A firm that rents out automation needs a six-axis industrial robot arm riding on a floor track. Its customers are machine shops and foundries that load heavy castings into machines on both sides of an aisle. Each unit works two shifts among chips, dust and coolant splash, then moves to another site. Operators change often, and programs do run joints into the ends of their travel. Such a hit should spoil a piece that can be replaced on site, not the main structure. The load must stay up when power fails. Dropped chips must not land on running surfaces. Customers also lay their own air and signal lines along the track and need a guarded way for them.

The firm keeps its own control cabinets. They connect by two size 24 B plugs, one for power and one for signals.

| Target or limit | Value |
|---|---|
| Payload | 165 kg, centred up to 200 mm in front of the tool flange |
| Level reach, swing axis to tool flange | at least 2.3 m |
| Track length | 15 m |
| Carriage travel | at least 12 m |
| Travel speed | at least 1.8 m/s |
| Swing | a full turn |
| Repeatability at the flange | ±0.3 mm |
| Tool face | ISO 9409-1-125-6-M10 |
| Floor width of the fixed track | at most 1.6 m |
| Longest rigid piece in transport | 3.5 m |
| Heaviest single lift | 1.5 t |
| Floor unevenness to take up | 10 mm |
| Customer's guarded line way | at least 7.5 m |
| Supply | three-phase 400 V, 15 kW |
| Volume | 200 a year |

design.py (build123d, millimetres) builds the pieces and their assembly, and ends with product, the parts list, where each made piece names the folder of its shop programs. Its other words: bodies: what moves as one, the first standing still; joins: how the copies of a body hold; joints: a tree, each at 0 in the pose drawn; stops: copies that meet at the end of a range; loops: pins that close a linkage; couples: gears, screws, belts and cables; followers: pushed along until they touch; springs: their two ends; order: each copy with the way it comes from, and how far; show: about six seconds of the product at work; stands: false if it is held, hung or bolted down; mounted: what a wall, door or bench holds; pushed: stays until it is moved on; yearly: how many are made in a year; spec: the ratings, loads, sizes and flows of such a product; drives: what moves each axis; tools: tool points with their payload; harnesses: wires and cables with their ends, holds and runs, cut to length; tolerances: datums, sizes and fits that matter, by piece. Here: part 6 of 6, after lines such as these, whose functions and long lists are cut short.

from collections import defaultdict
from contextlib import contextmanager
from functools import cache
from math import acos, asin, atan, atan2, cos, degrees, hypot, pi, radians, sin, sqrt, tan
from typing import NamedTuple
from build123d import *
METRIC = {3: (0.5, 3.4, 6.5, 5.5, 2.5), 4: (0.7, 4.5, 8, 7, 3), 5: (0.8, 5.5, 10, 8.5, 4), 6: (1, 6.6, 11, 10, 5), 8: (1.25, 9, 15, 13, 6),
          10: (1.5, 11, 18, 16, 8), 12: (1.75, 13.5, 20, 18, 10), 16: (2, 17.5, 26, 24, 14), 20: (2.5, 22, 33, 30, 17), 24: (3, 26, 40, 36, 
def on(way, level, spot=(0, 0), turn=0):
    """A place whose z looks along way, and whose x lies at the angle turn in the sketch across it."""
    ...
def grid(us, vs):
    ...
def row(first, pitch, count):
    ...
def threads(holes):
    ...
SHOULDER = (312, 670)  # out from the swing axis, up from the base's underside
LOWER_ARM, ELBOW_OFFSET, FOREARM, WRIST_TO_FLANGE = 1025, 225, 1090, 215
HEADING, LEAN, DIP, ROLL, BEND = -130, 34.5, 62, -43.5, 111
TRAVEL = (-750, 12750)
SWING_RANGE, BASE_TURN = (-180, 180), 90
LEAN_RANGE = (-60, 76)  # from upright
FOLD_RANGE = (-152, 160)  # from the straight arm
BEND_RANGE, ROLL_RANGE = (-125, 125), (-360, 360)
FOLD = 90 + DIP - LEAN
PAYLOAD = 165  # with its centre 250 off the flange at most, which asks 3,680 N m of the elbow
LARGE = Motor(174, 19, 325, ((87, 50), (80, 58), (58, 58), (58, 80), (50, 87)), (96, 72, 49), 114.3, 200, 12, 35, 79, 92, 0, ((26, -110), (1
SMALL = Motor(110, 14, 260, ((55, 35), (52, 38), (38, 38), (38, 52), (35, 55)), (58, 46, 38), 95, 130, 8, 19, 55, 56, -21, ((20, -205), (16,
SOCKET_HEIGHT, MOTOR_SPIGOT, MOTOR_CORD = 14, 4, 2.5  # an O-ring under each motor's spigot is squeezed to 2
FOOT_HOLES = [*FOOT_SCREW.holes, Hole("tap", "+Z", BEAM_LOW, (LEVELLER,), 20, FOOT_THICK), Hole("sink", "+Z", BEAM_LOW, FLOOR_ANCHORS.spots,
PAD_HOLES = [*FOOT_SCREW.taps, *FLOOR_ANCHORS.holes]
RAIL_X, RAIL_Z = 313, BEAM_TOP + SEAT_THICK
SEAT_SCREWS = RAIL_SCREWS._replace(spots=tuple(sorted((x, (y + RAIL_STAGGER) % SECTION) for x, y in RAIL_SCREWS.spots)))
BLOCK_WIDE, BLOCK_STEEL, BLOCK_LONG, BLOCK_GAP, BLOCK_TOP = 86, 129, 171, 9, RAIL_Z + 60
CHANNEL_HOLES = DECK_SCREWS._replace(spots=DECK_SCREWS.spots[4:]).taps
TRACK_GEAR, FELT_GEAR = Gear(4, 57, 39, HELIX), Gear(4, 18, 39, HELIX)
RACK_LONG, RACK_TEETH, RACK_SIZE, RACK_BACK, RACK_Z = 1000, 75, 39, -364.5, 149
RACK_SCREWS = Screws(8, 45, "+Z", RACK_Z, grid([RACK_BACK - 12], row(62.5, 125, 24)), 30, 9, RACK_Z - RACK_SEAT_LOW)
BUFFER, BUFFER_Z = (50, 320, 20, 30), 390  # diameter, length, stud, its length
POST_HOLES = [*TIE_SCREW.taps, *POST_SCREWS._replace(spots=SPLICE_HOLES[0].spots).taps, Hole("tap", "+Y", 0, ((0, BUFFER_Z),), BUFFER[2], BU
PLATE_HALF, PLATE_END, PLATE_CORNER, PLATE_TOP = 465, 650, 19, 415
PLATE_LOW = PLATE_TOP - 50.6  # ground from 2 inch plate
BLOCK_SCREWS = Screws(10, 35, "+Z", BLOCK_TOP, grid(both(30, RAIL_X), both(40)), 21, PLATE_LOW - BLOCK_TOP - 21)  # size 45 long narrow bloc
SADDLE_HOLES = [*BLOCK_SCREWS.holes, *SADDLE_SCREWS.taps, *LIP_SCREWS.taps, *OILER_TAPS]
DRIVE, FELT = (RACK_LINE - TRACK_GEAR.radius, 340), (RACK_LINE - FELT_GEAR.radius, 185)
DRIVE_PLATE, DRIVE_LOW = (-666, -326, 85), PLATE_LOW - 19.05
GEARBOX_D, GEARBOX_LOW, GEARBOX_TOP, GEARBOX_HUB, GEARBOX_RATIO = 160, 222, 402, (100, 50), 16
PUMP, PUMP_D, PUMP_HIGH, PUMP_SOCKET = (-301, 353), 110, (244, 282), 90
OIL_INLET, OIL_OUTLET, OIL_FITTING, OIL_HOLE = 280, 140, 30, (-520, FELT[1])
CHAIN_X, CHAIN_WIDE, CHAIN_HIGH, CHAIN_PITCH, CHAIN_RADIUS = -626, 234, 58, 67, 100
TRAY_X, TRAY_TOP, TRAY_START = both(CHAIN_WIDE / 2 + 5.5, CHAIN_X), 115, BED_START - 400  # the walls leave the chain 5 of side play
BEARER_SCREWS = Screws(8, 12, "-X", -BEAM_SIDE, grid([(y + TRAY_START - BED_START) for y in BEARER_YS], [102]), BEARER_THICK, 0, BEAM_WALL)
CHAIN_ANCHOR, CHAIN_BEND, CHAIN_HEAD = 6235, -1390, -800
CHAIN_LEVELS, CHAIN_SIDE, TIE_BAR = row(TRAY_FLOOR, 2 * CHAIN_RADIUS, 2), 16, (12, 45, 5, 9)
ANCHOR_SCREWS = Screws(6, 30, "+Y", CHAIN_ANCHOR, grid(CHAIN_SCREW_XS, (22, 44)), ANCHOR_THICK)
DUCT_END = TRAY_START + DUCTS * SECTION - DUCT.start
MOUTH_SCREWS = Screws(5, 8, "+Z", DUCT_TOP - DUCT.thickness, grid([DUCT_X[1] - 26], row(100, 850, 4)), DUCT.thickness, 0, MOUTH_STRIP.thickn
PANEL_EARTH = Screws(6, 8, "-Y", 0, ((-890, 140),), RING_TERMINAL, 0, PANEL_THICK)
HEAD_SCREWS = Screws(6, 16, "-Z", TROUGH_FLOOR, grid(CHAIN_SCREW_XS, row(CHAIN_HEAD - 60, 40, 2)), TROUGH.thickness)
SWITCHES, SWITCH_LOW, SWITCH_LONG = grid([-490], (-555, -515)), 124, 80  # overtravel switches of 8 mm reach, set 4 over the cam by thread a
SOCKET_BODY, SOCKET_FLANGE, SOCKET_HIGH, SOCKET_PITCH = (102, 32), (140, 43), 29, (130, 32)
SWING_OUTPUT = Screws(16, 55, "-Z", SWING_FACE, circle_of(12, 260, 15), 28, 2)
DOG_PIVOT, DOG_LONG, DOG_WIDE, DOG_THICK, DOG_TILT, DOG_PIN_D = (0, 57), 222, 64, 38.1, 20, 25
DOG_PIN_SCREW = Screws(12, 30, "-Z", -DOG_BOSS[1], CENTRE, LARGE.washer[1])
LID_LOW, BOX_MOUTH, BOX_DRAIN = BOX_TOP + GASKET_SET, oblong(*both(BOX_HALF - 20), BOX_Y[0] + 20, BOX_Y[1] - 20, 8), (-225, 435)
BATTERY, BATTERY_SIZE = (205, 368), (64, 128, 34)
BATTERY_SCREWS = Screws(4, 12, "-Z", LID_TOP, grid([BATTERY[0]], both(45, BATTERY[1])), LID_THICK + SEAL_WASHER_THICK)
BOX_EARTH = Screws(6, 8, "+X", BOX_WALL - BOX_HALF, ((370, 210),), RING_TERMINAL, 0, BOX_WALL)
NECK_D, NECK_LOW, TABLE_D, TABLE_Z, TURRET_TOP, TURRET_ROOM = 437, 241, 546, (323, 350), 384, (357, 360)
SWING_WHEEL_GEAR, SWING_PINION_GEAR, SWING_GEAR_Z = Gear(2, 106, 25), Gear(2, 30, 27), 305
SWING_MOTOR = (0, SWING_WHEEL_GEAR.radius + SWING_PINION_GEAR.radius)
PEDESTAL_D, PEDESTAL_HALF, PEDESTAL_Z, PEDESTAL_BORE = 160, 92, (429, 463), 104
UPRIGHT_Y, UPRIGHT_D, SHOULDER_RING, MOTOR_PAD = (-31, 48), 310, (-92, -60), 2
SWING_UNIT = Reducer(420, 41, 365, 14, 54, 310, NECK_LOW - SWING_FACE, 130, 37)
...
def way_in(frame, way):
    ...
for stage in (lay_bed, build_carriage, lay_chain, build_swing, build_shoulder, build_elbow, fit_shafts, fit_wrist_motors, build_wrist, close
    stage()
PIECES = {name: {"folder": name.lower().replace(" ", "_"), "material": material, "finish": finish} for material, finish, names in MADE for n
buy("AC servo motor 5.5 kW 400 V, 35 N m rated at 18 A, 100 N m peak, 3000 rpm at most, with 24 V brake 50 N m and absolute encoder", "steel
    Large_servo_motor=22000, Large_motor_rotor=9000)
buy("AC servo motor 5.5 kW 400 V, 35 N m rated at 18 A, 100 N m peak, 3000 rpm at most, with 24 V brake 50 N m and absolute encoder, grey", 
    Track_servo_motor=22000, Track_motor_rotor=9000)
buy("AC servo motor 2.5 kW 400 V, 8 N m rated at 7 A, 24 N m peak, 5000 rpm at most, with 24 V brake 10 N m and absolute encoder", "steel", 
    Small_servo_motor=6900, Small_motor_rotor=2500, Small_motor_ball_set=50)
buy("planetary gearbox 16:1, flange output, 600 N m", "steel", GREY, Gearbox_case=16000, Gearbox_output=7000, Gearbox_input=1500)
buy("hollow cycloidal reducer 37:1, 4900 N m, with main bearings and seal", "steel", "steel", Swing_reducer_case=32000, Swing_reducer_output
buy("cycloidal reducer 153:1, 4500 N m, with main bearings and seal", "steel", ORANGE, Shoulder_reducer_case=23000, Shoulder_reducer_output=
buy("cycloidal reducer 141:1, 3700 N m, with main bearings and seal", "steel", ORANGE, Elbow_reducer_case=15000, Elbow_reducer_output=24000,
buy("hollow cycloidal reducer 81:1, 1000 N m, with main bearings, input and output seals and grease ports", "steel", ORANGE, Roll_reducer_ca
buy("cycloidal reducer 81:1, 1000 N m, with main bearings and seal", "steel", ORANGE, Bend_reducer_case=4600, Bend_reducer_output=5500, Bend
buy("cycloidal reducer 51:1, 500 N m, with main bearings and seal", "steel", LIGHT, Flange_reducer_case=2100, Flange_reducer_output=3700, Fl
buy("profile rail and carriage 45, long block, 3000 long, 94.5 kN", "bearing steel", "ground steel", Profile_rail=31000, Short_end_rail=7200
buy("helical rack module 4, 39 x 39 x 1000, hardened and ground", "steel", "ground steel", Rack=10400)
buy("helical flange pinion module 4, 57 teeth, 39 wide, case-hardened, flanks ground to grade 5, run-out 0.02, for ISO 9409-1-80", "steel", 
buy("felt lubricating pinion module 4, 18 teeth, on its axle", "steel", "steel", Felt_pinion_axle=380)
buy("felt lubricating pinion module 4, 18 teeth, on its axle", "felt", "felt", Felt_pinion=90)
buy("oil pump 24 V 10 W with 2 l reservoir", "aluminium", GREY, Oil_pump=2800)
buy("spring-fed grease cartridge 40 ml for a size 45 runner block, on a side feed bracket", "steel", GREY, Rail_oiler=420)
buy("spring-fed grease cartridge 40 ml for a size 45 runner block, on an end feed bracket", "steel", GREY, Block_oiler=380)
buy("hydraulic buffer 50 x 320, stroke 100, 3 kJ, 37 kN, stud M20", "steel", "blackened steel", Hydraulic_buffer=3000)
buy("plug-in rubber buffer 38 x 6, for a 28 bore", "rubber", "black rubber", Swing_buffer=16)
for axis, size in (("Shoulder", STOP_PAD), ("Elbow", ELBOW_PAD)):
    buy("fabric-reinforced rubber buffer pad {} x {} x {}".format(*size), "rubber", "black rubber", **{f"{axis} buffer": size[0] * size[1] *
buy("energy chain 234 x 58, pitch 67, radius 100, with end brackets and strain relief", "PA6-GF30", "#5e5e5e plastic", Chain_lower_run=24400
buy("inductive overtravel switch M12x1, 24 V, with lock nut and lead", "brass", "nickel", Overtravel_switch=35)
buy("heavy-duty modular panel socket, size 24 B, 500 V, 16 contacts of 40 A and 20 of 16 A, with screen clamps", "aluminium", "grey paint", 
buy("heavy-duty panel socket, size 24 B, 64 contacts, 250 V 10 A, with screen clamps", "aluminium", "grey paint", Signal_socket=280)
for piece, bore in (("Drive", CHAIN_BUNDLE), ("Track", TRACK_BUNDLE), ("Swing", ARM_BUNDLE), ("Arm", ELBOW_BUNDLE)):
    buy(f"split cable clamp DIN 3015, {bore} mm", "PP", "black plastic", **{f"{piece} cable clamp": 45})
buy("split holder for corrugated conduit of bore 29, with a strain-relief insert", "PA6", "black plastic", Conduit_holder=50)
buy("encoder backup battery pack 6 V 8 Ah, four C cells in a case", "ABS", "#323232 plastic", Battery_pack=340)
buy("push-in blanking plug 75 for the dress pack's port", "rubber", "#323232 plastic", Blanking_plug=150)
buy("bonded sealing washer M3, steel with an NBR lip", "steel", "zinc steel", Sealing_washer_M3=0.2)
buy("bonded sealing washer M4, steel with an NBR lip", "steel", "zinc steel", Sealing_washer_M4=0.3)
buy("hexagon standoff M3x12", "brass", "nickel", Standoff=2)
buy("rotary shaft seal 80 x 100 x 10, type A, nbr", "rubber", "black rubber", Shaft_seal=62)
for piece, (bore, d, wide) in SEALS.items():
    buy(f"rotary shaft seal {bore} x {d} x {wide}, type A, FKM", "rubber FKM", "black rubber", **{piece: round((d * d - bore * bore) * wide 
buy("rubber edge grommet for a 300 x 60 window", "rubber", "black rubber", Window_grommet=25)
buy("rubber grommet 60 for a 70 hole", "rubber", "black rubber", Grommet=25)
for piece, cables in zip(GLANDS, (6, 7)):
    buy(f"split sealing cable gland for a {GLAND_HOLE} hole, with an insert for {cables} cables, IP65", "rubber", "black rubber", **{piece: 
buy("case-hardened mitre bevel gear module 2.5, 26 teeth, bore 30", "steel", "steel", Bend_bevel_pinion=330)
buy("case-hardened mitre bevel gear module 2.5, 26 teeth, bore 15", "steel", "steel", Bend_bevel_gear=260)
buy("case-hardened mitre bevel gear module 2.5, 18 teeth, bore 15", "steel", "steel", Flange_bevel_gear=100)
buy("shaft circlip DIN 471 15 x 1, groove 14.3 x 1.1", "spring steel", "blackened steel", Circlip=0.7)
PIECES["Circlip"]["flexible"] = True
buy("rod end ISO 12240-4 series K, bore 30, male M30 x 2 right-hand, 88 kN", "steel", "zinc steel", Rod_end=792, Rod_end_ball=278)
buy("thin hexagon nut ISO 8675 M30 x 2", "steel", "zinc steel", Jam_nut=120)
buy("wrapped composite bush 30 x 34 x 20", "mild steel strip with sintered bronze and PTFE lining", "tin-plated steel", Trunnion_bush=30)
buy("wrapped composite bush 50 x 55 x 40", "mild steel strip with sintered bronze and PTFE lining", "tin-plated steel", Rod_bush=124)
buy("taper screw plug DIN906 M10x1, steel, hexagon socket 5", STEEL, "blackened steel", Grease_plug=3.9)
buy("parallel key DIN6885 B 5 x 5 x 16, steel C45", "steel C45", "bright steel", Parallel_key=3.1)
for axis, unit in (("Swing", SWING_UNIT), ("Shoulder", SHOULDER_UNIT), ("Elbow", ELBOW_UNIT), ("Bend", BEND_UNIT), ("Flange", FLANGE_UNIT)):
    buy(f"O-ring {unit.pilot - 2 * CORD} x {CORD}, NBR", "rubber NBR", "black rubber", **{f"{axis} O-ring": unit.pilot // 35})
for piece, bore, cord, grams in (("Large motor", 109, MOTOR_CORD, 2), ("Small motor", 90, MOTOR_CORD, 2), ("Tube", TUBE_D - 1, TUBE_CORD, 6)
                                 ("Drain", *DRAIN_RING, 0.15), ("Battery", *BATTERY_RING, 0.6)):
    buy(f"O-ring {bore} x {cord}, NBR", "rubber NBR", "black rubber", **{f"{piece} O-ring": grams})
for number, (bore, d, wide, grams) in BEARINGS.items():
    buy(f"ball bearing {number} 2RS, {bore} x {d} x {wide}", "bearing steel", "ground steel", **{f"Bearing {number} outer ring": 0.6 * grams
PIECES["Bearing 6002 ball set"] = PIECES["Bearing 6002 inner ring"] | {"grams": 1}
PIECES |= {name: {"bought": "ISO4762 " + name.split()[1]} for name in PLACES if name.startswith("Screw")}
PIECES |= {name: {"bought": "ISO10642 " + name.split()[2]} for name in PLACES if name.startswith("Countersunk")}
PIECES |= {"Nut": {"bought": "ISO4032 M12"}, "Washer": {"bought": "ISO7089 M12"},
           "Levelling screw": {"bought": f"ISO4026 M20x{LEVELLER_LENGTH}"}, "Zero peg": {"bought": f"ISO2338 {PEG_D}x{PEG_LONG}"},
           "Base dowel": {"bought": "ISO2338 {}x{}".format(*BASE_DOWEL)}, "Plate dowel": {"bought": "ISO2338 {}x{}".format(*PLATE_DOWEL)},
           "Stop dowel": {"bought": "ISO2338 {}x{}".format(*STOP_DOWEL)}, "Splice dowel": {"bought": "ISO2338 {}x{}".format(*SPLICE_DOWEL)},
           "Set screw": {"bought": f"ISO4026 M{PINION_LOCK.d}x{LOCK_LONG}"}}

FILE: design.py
TAPPED = {
    "Foot": FOOT_HOLES, "Floor pad": PAD_HOLES, "Beam": BEARER_SCREWS.taps, "Rail seat": SEAT_SCREWS.taps, "Rack seat": RACK_SCREWS.taps, "Deck channel": CHANNEL_HOLES, "Stop post": POST_HOLES,
    "Runner block": BLOCK_SCREWS.taps, "Saddle": SADDLE_HOLES, "Carriage plate": CARRIAGE_HOLES, "Drive plate": DRIVE_HOLES, "Gearbox case": GEARBOX_TAPS,
    "Gearbox output": GEARBOX_OUTPUT_TAPS, "Socket panel": PANEL_HOLES, "Mouth strip": MOUTH_SCREWS.taps, "Short mouth strip": MOUTH_SCREWS.taps, "Bracket hanger": HANGER_HOLES, "Chain upper run": HEAD_SCREWS.taps,
    "Chain lower run": ANCHOR_SCREWS.taps, "Base": BASE_HOLES, "Connector box": BOX_HOLES, "Battery pack": BATTERY_SCREWS.taps, "Standoff": STANDOFF_TAP,
    "Dog pin": DOG_PIN_SCREW.taps, "Elbow stop pin": ELBOW_PIN_TAP, "Jam nut": JAM_NUT_TAP, "Roll reducer case": ROLL_PORTS, "Large motor rotor": centre_hole(LARGE), "Small motor rotor": centre_hole(SMALL),
    "Turret": TURRET_HOLES, "Cable mast": MAST_HOLES, "Balancer cradle": CRADLE_HOLES, "Balancer can": CAN_HOLES, "Balancer rod": ROD_HOLES, "Lower arm": ARM_HOLES,
    "Elbow housing": HOUSING_HOLES, "Motor plate": MOTOR_PLATE_HOLES, "Forearm": FOREARM_HOLES, "Wrist housing": WRIST_HOLES, "Wrist fork": FORK_HOLES,
    "Side case": CASE_HOLES, "Side cover": COVER_HOLES, "Tool flange": TOOL_HOLES, "Swing reducer input": SWING_INPUT_TAPS, "Swing reducer output": output_taps(SWING_UNIT, SWING_OUTPUT),
    "Shoulder reducer output": output_taps(SHOULDER_UNIT, SHOULDER_OUTPUT), "Elbow reducer output": output_taps(ELBOW_UNIT, ELBOW_OUTPUT),
    "Roll reducer output": ROLL_TAPS, "Bend reducer output": output_taps(BEND_UNIT, BEND_OUTPUT), "Flange reducer output": output_taps(FLANGE_UNIT, FLANGE_OUTPUT),
    "Cross shaft": CROSS_TAPS, "Flange front journal": JOURNAL_TAP, "Bend reducer input": stub_tap(*BEND_STUB), "Flange reducer input": stub_tap(*FLANGE_STUB), "Bend bevel pinion": [PINION_LOCK],
}
for name, holes in TAPPED.items():
    PIECES[name]["threads"] = threads(holes)
for name, d, pitch, start, end in (("Hydraulic buffer", BUFFER[2], METRIC[BUFFER[2]][0], 0, -BUFFER[3]), ("Rod end", *EYE_STUD[:2], -EYE_STUD[2], -EYE_STUD[3]),
                                   ("Felt pinion axle", 10, 1.5, DRIVE_LOW, DRIVE_LOW + 15), ("Overtravel switch", 12, 1, 0, SWITCH_LONG), ("Grease plug", 10, 1, 0, -8)):
    PIECES[name]["threads"] = [{"male": True, "d": d, "pitch": pitch, "from": (0, 0, start), "to": (0, 0, end)}]
PIECES["Grease plug"]["threads"][0]["taper"] = "1:16"


def hinge(name, carrier, body, place, limits=None, drawn=0):
    joint = {"name": name, "type": "hinge", "on": carrier, "moves": body, "at": place.position, "axis": way_in(place, "+Z")}
    return joint | {"range": [limit - drawn for limit in limits]} if limits else joint


def every(piece):
    return [f"{piece}-{k + 1}" for k in range(len(PLACES[piece]))]


def spindle(body, carrier, place):
    return hinge(body, carrier, body, place)


def geared(follows, drive, ratio, *between, **more):
    return {"follows": follows, "drive": drive, "ratio": ratio, "between": between, **more}


JOINTS = [
    {"name": "track", "type": "slide", "on": "bed", "moves": "carriage", "at": (RAIL_X, 0, BLOCK_TOP), "axis": (0, 1, 0), "range": TRAVEL},
    hinge("swing", "carriage", "turret", TURRET * Pos(0, 0, NECK_LOW), SWING_RANGE, BASE_TURN),
    hinge("shoulder", "turret", "lower arm", ARM * on("+Y", SHOULDER_RING[0]), LEAN_RANGE, LEAN),
    hinge("elbow", "lower arm", "forearm", ELBOW * on("+Y", ELBOW_RING, ELBOW_AXIS), FOLD_RANGE, FOLD),
    hinge("roll", "forearm", "wrist", ROLL_SEAT * Pos(0, 0, 50), ROLL_RANGE, ROLL),
    hinge("bend", "wrist", "fork", WRIST * on("+Y", 0), BEND_RANGE, BEND),
    hinge("flange", "fork", "tool flange", FLANGE_SEAT, ROLL_RANGE),
    hinge("swing dog", "carriage", "swing dog", DOG_SEAT * Pos(0, 0, DOG_THICK / 2), (-2 * DOG_TILT, 0)),
    spindle("balancer can", "turret", BALANCER * on("+Y", 0)),
    {"name": "balancer rod", "type": "slide", "on": "balancer can", "moves": "balancer rod", "at": (BALANCER * Pos(0, 0, CAN_ENDS[1])).position, "axis": way_in(BALANCER, "+Z")},
    spindle("track pinion", "carriage", on("+Z", GEARBOX_LOW, DRIVE)),
    spindle("felt pinion", "carriage", on("+Z", RACK_Z, FELT)),
    spindle("track rotor", "carriage", on("+Z", GEARBOX_TOP, DRIVE)),
    spindle("swing wheel", "turret", TURRET * Pos(0, 0, NECK_LOW)),
    spindle("swing rotor", "turret", TURRET * on("+Z", PEDESTAL_Z[1], SWING_MOTOR)),
    spindle("shoulder rotor", "turret", ARM * on("+Y", UPRIGHT_Y[1])),
    spindle("elbow rotor", "forearm", ELBOW * on("+Y", ELBOW_MOTOR_Y, ELBOW_AXIS)),
    *(spindle(f"{axis.lower()} rotor", "forearm", ELBOW * on("+X", MOTOR_FACE, spot)) for axis, spot in MOTOR_SPOTS.items()),
    spindle("roll shaft", "forearm", ELBOW * on("+X", GEAR_ROOM[1])),
    spindle("bend shaft", "wrist", WRIST * on("+X", BULKHEAD[1])),
    spindle("flange shaft", "wrist", WRIST * on("+X", -SMALL_BEVEL.back)),
    spindle("bend input", "wrist", WRIST * on("+Y", WRIST_DISC_Y[0])),
    spindle("first cross shaft", "fork", FORK * on("+Y", CASE_Y[0], CROSS_SPOTS[0])),
    spindle("idler", "fork", FORK * on("+Y", SIDE_GEAR_Y, IDLER)),
    spindle("second cross shaft", "fork", FORK * on("+Y", CASE_Y[0], CROSS_SPOTS[1])),
    spindle("flange input", "fork", FLANGE_SEAT),
]
WRIST_STAGE = WRIST_WHEEL_GEAR.teeth / WRIST_PINION_GEAR.teeth
COUPLES = [
    geared("track pinion", "track", -degrees(1 / TRACK_GEAR.radius), "Track pinion-1", "Rack-2"),
    geared("felt pinion", "track", -degrees(1 / FELT_GEAR.radius), "Felt pinion-1", "Rack-1"),
    geared("track rotor", "track pinion", GEARBOX_RATIO, "Gearbox input-1", "Gearbox output-1", unit=True),
    geared("swing wheel", "swing", SWING_UNIT.ratio, "Swing reducer input-1", "Swing reducer output-1", unit=True),
    geared("swing rotor", "swing wheel", -SWING_WHEEL_GEAR.teeth / SWING_PINION_GEAR.teeth, "Swing pinion-1", "Swing wheel-1"),
    geared("shoulder rotor", "shoulder", SHOULDER_UNIT.ratio, "Shoulder reducer input-1", "Shoulder reducer output-1", unit=True),
    geared("elbow rotor", "elbow", -ELBOW_UNIT.ratio, "Elbow reducer input-1", "Elbow reducer output-1", unit=True),
    geared("roll shaft", "roll", -ROLL_RATIO, "Roll reducer input-1", "Roll reducer output-1", unit=True),
    geared("bend input", "bend", BEND_UNIT.ratio, "Bend reducer input-1", "Bend reducer output-1", unit=True),
    geared("bend shaft", "bend input", -1, "Bend bevel pinion-1", "Bend bevel gear-1"),
    geared("flange input", "flange", FLANGE_UNIT.ratio, "Flange reducer input-1", "Flange reducer output-1", unit=True),
    geared("second cross shaft", "flange input", -1, "Flange bevel gear-3", "Flange bevel gear-4"),
    geared("idler", "second cross shaft", -1, "Idler gear-1", "Side gear-2"),
    geared("first cross shaft", "idler", -1, "Side gear-1", "Idler gear-1"),
    geared("flange shaft", "first cross shaft", 1, "Flange bevel gear-1", "Flange bevel gear-2"),
    *(geared(f"{axis.lower()} rotor", f"{axis.lower()} shaft", -WRIST_STAGE, f"{axis} pinion-1", f"{axis} gear-1") for axis in MOTOR_SPOTS),
]
for body, before in COUPLED.items():
    joint, couple = next(j for j in JOINTS if j["name"] == body), next(c for c in COUPLES if c["follows"] == body)
    for other in before:
        share = f"{body} by {other}"
        JOINTS.insert(JOINTS.index(joint), joint | {"name": share, "moves": share})
        passed = f"{couple['drive']} by {other}"
        COUPLES.append(couple | {"follows": share, "drive": passed if passed in BODIES else other})
        joint["on"] = share


def driven(joint, size, number, rated, peak, speed, **more):
    return {"joint": joint, "by": [f"{size} servo motor-{number}", f"{size} motor rotor-{number}"], "rated": rated, "peak": peak, "speed": speed, "brake": True, **more}


# ---------------------------------------------------------------- wiring
# The controller stands in its own cabinet on 3 x 400 V, 15 kVA; its two cables plug into the socket panel of the side duct.
# Motor phases, 400 V: from drives 1 to 7, 18 A rms (51 A at peak torque) to each large motor and 7 A rms (21 A) to each wrist motor.
# The controller holds a cycle's rms over all seven to three quarters of that, which is what the bundle bears.
# Brakes, 24 V, 1 A each: from the two brake relays (arm, track), which the emergency stop opens together with the drives' contactors; 3.6% is lost on the longest way.
# Encoders, 5 V, 0.25 A each: from the encoder inputs 1 to 7, which sense their supply at the socket panel, with a twisted data pair each; 4.3% is lost on the longest way.
# Backup, 6 V, under 1 mA: from the battery board by spare contacts of the signal socket, inside the encoder cables; for the track, from the cabinet.
# Oil pump, 24 V, 0.5 A: from a switched output. Overtravel switches, 24 V, 0.02 A: to the two channels of the stop circuit.
# Earth: each motor has its own core; the socket panel and the connector box have an earth screw each. Fuses and breakers are in the cabinet.
# Screens: each encoder's has a contact of its own all the way to the cabinet's earth; the outer ones are clamped all round in the earthed sockets and hoods.
# The track harness reaches the track motor, pump and switches and the base's two sockets; the arm harness goes on from there to motors 1 to 6.
# All that lies in the arm is insulated for 600 V. In the swing axis it lies loose and greased, and is clamped untwisted at mid-swing: 360 degrees a metre each way.
PHASES = (("U", "brown"), ("V", "black"), ("W", "grey"))
ENCODER_CORES = (("5V", "red", 0.5, 0.25), ("0V", "blue", 0.5, 0.25), ("D+", "white", 0.25, 0.01), ("D-", "green", 0.25, 0.01), ("SCREEN", "grey", 0.25, 0))  # mm2 in the arm, amps
ARM_MOTORS = {1: ("Large", 1), 2: ("Large", 2), 3: ("Large", 3), 4: ("Small", 1), 5: ("Small", 2), 6: ("Small", 3)}
PHASE_WIRE = {"Large": (4, 18), "Small": (1, 7)}
# The power socket's first 16 contacts are those of 40 A; the arm's brakes go by the signal socket.
MOTOR_PINS, TRACK_BRAKE_PIN, FRAME_PIN = dict(zip((1, 2, 3, 7, 4, 5, 6), row(1, 4, 7))), 29, 31
BACKUP_PIN, PUMP_PIN, BRAKE_PIN, LIMIT_PIN = 31, 38, 43, 55
CONTACTS = {"Panel socket": grid(row(-40, 10, 9), row(-10.5, 7, 4)), "Signal socket": grid(row(-41.25, 5.5, 16), row(-10.5, 7, 4))}


def spots_in(frame, *points):
    return [tuple(round(v, 1) for v in (frame * Pos(p)).position) for p in points]

def plug(copy, kind, place, **more):
    return {"on": copy, "by": kind, "at": place.position, "out": way_in(place, "+Z"), "row": way_in(place, "+X"), **more}


def hood(piece, amps):
    return plug(f"{piece}-2", f"heavy-duty {len(CONTACTS[piece])}", PLACES[piece][1] * on("+Z", SOCKET_HIGH), amps=amps, after="Tool flange-1")


def insert(piece, number):
    """The back of a panel socket, which comes from the harness bench with its contacts crimped on."""
    rear = PLACES[piece][number - 1] * on("-Z", -10)
    return plug(f"{piece}-{number}", "lead", rear, pins={str(k + 1): spot for k, spot in enumerate(spots_in(rear, *CONTACTS[piece]))})


def earth(name, frame, screw, out):
    return {"on": EARTHS[name], "by": "ring M6", "at": (frame * on(screw.way, screw.level, *screw.spots)).position, "out": way_in(frame, out), "row": way_in(frame, screw.way)}


def motor_plugs(axis, size, number):
    kind, place = SMALL if size == "Small" else LARGE, PLACES[f"{size} servo motor"][number - 1]
    return {f"{name}{axis}": plug(f"{size} servo motor-{number}", by, place * on("+X", kind.square / 2 + SOCKET_HEIGHT, (kind.socket_y, level)), keyed="length of the branch")
            for name, by, (_, level) in zip("me", ("M17 6" if size == "Small" else "M23 6", "M12 8"), kind.sockets)}


def breakout(frame, at, along):
    return {"at": spots_in(frame, at)[0], "along": spots_in(Location((0, 0, 0), frame.orientation), along)[0]}


def chain_tie(run, end, level):
    return {"tie": f"Chain {run} run-1", "at": (CHAIN_X, end + 25, level + CHAIN_HIGH / 2), "along": (0, -1, 0)}


def sleeved(*via):
    return {"via": via, "cover": "sleeve"}


def tied(*via):
    return {"via": via, "cover": "ties"}


def motor_leads(n, size):
    return [*((f"{phase}{n}", colour, PHASE_WIRE[size][1]) for phase, colour in PHASES), ("PE", "green-yellow", 0)]


def motor_cores(*axes):
    return [core for n in axes for core in straight_cores(MOTOR_PINS[n], *motor_leads(n, ARM_MOTORS[n][0]))]


def brake_leads(n):
    return (f"BRAKE{n}", "red", 1), (f"RETURN{n}", "blue", 1)


def backup_leads(n):
    return (f"VB{n}", "orange", 0.001), ("GND", "black", 0.001)


def encoder_cores(n, backup_pin):
    cores = lead_cores(5 * n - 4, *((f"{name}_{n}", f"{colour} {size} mm2", amps) for name, colour, size, amps in ENCODER_CORES))
    return cores + lead_cores(backup_pin, *backup_leads(n), to=len(cores) + 1)


def encoder_feed(first, end):
    return [core for n in ARM_MOTORS for core in straight_cores(5 * n - 4 + first, *((f"{name}_{n}", colour, amps) for name, colour, _, amps in ENCODER_CORES[first:end]))]


def motor_wires(n):
    size = ARM_MOTORS[n][0]
    return [*([net, f"power.{a}", f"m{n}.{b}", f"{PHASE_WIRE[size][0]} mm2 flex 600 V {colour}", amps] for net, a, b, colour, amps in lead_cores(MOTOR_PINS[n], *motor_leads(n, size))),
            *([net, f"signal.{a}", f"m{n}.{b}", f"0.5 mm2 flex 600 V {colour}", amps] for net, a, b, colour, amps in lead_cores(BRAKE_PIN + 2 * n - 2, *brake_leads(n), to=5)),
            *([net, f"signal.{a}", f"backup.{b}", f"0.25 mm2 flex {colour}", amps] for net, a, b, colour, amps in lead_cores(BACKUP_PIN + 2 * n - 2, *backup_leads(n), to=2 * n - 1))]


def straight_cores(first, *cores):
    return lead_cores(first, *cores, to=first)


def lead_cores(first, *cores, to=1):
    return [[name, str(first + k), str(to + k), *rest] for k, (name, *rest) in enumerate(cores)]


# The bundle winds round the elbow in a corrugated polyamide conduit, which guards it and keeps its bends wide.
ELBOW_COIL = [(LOWER_ARM + r * cos(radians(a)), y, r * sin(radians(a)))
              for r, a, y in ((240, 125, -203), (215, 80, -203), (205, 35, -201), (205, -10, -198), (215, -55, -190), (228, -100, -180), (225, -145, -168), (205, -190, -162))]
ARM_HARNESS = {
    "name": "Arm", "after": "Tool flange-1",
    "ends": {"power": insert("Panel socket", 2), "signal": insert("Signal socket", 2), "earth": earth("box", TURRET, BOX_EARTH, "-Z"), "backup": {"board": "Battery board-1", "ref": "J2"},
             **{name: end for axis, unit in ARM_MOTORS.items() for name, end in motor_plugs(axis, *unit).items()}},
    "holds": {**{name: HOLDS[name] for name in ("box", "mast", "cradle", "hub", "arm", "elbow")},
              "inlet": breakout(TURRET, (-25, 392, 105), (0.7, -0.7, -0.2)), "cells": breakout(TURRET, (-130, 415, 130), (1, 0, 0)),
              "turret": breakout(TURRET, (0, 0, 730), (0, 0, 1)),
              "upper": breakout(ELBOW, (-150, -150, -360), (-0.7, 0.4, 0.6)), "wrist": breakout(ELBOW, (-190, -85, -250), (0.2, 0.1, 1))},
    "runs": [sleeved("power", 240, "inlet"), sleeved("signal", 115, "cells"), sleeved("cells", 120, "inlet"), ["earth", 265, "inlet"],
             sleeved("backup", 400, *spots_in(TURRET, (60, 400, 180), (-130, 425, 195), (-170, 425, 160)), "cells"),
             sleeved("inlet", 91, "box"),
             ["box", 880, *spots_in(TURRET, (0, 220, 84), (0, 90, 52), (0, 0, 150), (0, 0, 400)), "mast"],
             sleeved("mast", 50.5, "turret"),
             sleeved("turret", 480, *spots_in(TURRET, (-70, 10, 790), (-200, 70, 710), (-225, 125, 610)), "m1"),
             sleeved("turret", 440, *spots_in(TURRET, (-65, 20, 805), (-175, 80, 750), (-200, 128, 670)), "e1"),
             sleeved("turret", 350, *spots_in(TURRET, (40, 0, 785), (95, 15, 730), (108, 110, 672)), "m2"),
             sleeved("turret", 425, *spots_in(TURRET, (40, 5, 800), (105, 40, 770), (108, 160, 715)), "e2"),
             sleeved("turret", 1190, *spots_in(TURRET, (-80, -30, 805), (-195, -45, 690), (-205, -45, 510), (-205, -120, 427), (-200, -420, 422), (-150, -510, 430)), "cradle"),
             sleeved("cradle", 635, *spots_in(TURRET, (150, -510, 565), (280, -470, 650), (SHOULDER[0], -350, SHOULDER[1])), *spots_in(ARM, (10, -265, 0)), "hub"),
             sleeved("hub", 849, *spots_in(ARM, (200, -240, 0), (500, -300, -50), (680, -290, -70), (755, -235, -20)), "arm"),
             {"via": ["arm", 1660, *spots_in(ARM, *ELBOW_COIL), "elbow"], "cover": "conduit 29"},
             sleeved("elbow", 120, "upper"),
             sleeved("upper", 385, *spots_in(ELBOW, (-185, -85, -355), (-110, 10, -420), (-30, 42, -440)), "m3"),
             sleeved("upper", 460, *spots_in(ELBOW, (-195, -70, -335), (-130, 60, -395), (-30, 102, -420)), "e3"),
             sleeved("upper", 150, "wrist"),
             *(sleeved("wrist", length, f"{name}{n}") for n, length in ((4, 255), (5, 265), (6, 150)) for name in "me")],
    "wires": [*(wire for n in ARM_MOTORS for wire in motor_wires(n)), ["PE", f"power.{FRAME_PIN}", "earth.1", "2.5 mm2 flex green-yellow"]],
    "cables": [{"kind": "7x0.25 screened robot cable 600 V, twisted pairs, supply pair 0.5, for 360 degrees a metre", "d": 6.2, "from": "signal", "to": f"e{n}",
                "cores": encoder_cores(n, BACKUP_PIN + 2 * n - 2)} for n in ARM_MOTORS],
}
BATTERY_LEAD = {
    "name": "Battery", "after": "Battery board-1",
    "ends": {"pack": plug("Battery pack-1", "lead", TURRET * on("-Z", LID_LOW - 4, BATTERY), pitch=3), "board": {"board": "Battery board-1", "ref": "J1"}},
    "runs": [{"via": ["pack", 150, "board"], "cover": "twisted"}],
    "wires": [["PACK", "pack.1", "board.1", "AWG24 red", 0.001], ["GND", "pack.2", "board.2", "AWG24 black", 0.001]],
}
TRACK_HARNESS = {
    "name": "Track", "after": "Chain upper run-1",
    "ends": {"power": insert("Panel socket", 1), "signal": insert("Signal socket", 1), "arm power": hood("Panel socket", 40), "arm signal": hood("Signal socket", 10),
             **motor_plugs(7, "Track", 1),
             "earth": earth("panel", Pos(0, DUCT_END, 0), PANEL_EARTH, "+X"),
             "pump": plug("Oil pump-1", "M12 4", on("+Y", PUMP[1] + PUMP_D / 2 + SOCKET_HEIGHT, (PUMP[0], PLATE_TOP + PUMP_SOCKET))),
             **{f"limit{k + 1}": plug(f"Overtravel switch-{k + 1}", "lead", on("+Z", SWITCH_LOW + SWITCH_LONG, spot), after="@chain bracket") for k, spot in enumerate(SWITCHES)}},
    "holds": {**{name: HOLDS[name] for name in ("drive", "rear", "side", "power gland", "signal gland")},
              "anchor": chain_tie("lower", CHAIN_ANCHOR, CHAIN_LEVELS[0]), "head": chain_tie("upper", CHAIN_HEAD, CHAIN_LEVELS[1]),
              "tray": breakout(WORLD, (CHAIN_X, CHAIN_ANCHOR + 85, 36), (0, -1, 0)),
              "bracket": breakout(WORLD, (-590, -380, 385), (0, 1, 0)), "motor": breakout(WORLD, (-630, 500, 425), (0.4, 0.9, 0)),
              "oil": breakout(WORLD, (-380, 580, 442), (1, 0, 0)), "base": breakout(WORLD, (460, 250, 490), (0.4, -0.85, 0.35))},
    "runs": [tied("power", 250, "power gland"), tied("signal", 255, "signal gland"), ["earth", 335, "power gland"],
             sleeved("power gland", 600, (TRAY_X[0], 6600, 38), (-650, 6440, 34), "tray"), sleeved("signal gland", 630, (-840, 6660, 80), (TRAY_X[0], 6520, 36), "tray"),
             sleeved("tray", 60, "anchor"),
             {"via": ["anchor", 8580, *((CHAIN_X, CHAIN_BEND, level + CHAIN_HIGH / 2) for level in CHAIN_LEVELS), "head"], "chain": True},
             tied("head", 440, "bracket"),
             *(["bracket", length, (-540, -320, 385), (x + 5, -390, 370), (x + 5, -470, 340), f"limit{n}"] for n, length, (x, _) in zip((1, 2), (500, 430), SWITCHES)),
             sleeved("bracket", 535, "drive"), sleeved("drive", 390, (-640, 330, 395), "motor"),
             ["motor", 600, (-630, 680, 450), (-540, 720, 520), (-480, 630, 530), "m7"], ["motor", 335, (-610, 590, 500), (-545, 570, 565), "e7"],
             sleeved("motor", 295, (-540, 580, 434), "oil"), ["oil", 180, "pump"], sleeved("oil", 300, "rear"), sleeved("rear", 500, (170, 550, 444), "side"),
             sleeved("side", 225, "base"), sleeved("base", 230, "arm power"), ["base", 305, "arm signal"]],
    "wires": [["PE", f"power.{FRAME_PIN + 1}", "earth.1", "2.5 mm2 flex green-yellow"], ["PE", f"power.{FRAME_PIN}", f"arm power.{FRAME_PIN}", "2.5 mm2 flex green-yellow"]],
    "cables": [
        *({"kind": "4x4 screened chain cable 600 V", "d": 12.5, "from": "power", "to": "arm power", "cores": motor_cores(n)} for n in (1, 2, 3)),
        {"kind": "12x1 screened chain cable 600 V", "d": 13, "from": "power", "to": "arm power", "cores": motor_cores(4, 5, 6)},
        {"kind": "12x1 chain cable", "d": 12, "from": "signal", "to": "arm signal", "cores": straight_cores(BRAKE_PIN, *(lead for n in ARM_MOTORS for lead in brake_leads(n)))},
        {"kind": "12x1 screened chain cable", "d": 12.5, "from": "signal", "to": "arm signal", "cores": encoder_feed(0, 2)},
        {"kind": "18x0.25 screened chain cable, twisted pairs with a drain each", "d": 10, "from": "signal", "to": "arm signal", "cores": encoder_feed(2, 5)},
        {"kind": "6x4 screened chain cable 600 V, brake pair 0.5", "d": 13, "from": "power", "to": "m7",
         "cores": lead_cores(MOTOR_PINS[7], *motor_leads(7, "Large")) + lead_cores(TRACK_BRAKE_PIN, *((net, f"{colour} 0.5 mm2", amps) for net, colour, amps in brake_leads(7)), to=5)},
        {"kind": "7x0.25 screened chain cable, twisted pairs, supply pair 0.5", "d": 6.2, "from": "signal", "to": "e7", "cores": encoder_cores(7, PUMP_PIN - 2)},
        {"kind": "2x0.5 chain cable", "d": 5, "from": "signal", "to": "pump", "cores": lead_cores(PUMP_PIN, ("PUMP", "brown", 0.5), ("0V", "blue", 0.5))},
        *({"kind": "3x0.25 chain cable", "d": 4.2, "from": "signal", "to": f"limit{n}",
           "cores": lead_cores(LIMIT_PIN + 3 * n - 3, ("+24V", "brown", 0.02), (f"LIMIT{n}", "white", 0.02), ("0V", "blue", 0.02))} for n in (1, 2)),
    ],
}
OIL_LINE = {
    "name": "Oil", "after": "Oil pump-1",
    "ends": {"pump": plug("Oil pump-1", "fitting", on("+Y", PUMP[1] + PUMP_D / 2 + OIL_FITTING, (PUMP[0], PLATE_TOP + OIL_OUTLET))),
             "axle": plug("Felt pinion axle-1", "fitting", on("-X", FELT[0] - OIL_FITTING, (FELT[1], OIL_INLET)), after="Felt pinion axle-1")},
    "runs": [["pump", 690, (-340, 505, 545), (-385, 460, 510), (-390, 280, 440), (-470, 195, 440), (*OIL_HOLE, PLATE_LOW + 20), (*OIL_HOLE, DRIVE_LOW - 10), "axle"]],
    "cables": [{"kind": "PU hose 6x4", "d": 6, "from": "pump", "to": "axle"}],
}
HARNESSES = [TRACK_HARNESS, ARM_HARNESS, BATTERY_LEAD, OIL_LINE]

product = {
    "name": "Six-axis industrial robot arm on a 15 m linear track",
    "yearly": 200,
    "pieces": PIECES,
    "bodies": BODIES,
    "joins": JOINS,
    "joints": JOINTS,
    "couples": COUPLES,
    "followers": [{"joint": "swing dog", "between": ["Swing dog-1", "Turret-1"], "pushed": True}],
    "stops": [{"joint": "swing dog", "at": at, "between": ["Swing dog-1", pad]} for at, pad in zip((0, -2 * DOG_TILT), every("Swing buffer"))],
    "loops": [{"between": ["balancer rod", "lower arm"], "at": (BALANCER * Pos(0, 0, STRUT)).position, "axis": way_in(BALANCER, "+Y")}],
    "springs": [{"copy": f"{name}-1", "from": ["balancer can", (BALANCER * Pos(0, 0, SPRING_HEAD)).position],
                 "to": ["balancer rod", (BALANCER * Pos(0, 0, ROD_FOOT + spring.seat)).position]} for name, spring in SPRINGS.items()],
    # The flange's motor turns with the roll as well as with the bend
    # Of the 8,700 N m that weight and payload ask of the shoulder at full reach, the balancer carries 5,100; the most that it leaves is 4,100, at 30 degrees of lean.
    # The track's peak is what its motor could push; the controller holds it to 37 N m, or 4.4 kN, for the gearbox's sake.
    "drives": [driven("track", "Track", 1, 4200, 11000, 2000), driven("swing", "Large", 1, 3800, 10000, 130), driven("shoulder", "Large", 2, 4500, 11000, 115),
               driven("elbow", "Large", 3, 3700, 9200, 125), driven("roll", "Small", 1, 1000, 2400, 180),
               driven("bend", "Small", 2, 1000, 2400, 180, **{"with": "roll"}), driven("flange", "Small", 3, 500, 1200, 260, **{"with": "bend"})],
    "tools": [{"on": "Tool flange-1", "at": (FORK * Pos(WRIST_TO_FLANGE, 0, 0)).position, "payload_kg": PAYLOAD}],
    # Register, recess and pin hole of ISO 9409-1. The shoulder stop's dowel holes are reamed through the turret's lug and the foot together.
    "tolerances": {"Tool flange": {"features": [{"at": (d / 2, 0, FLANGE_THICK - 4), "size": fit, "position": 0.05}
                                                for d, fit in ((FLANGE_REGISTER, "h8"), (FLANGE_RECESS, "H7"), (FLANGE_CIRCLE, "H7"))]},
                   "together": [["Stop foot", "Turret"]]},
    "harnesses": HARNESSES,
    "order": ORDER[0],
    "stands": False,
    "mounted": [*every("Floor pad"), *every("Tray bearer")],
    "spec": {"grams": 5680000, "volts": 400, "watts": 15000},
    "show": [{"move": {"swing": -50, "shoulder": 12, "elbow": -22, "roll": 43.5, "bend": -73, "flange": 90}, "seconds": 1.2},
             {"move": {"shoulder": -40, "elbow": -25, "bend": -24}, "seconds": 1},
             {"move": {"track": 2500, "swing": -230, "flange": -280}, "seconds": 2.2},
             {"move": {"shoulder": 5, "elbow": -40, "roll": 130, "bend": -60}, "seconds": 1.2},
             {"move": {"track": 0, "swing": 0, "shoulder": 0, "elbow": 0, "roll": 0, "bend": 0, "flange": 0}, "seconds": 2.4}],
}
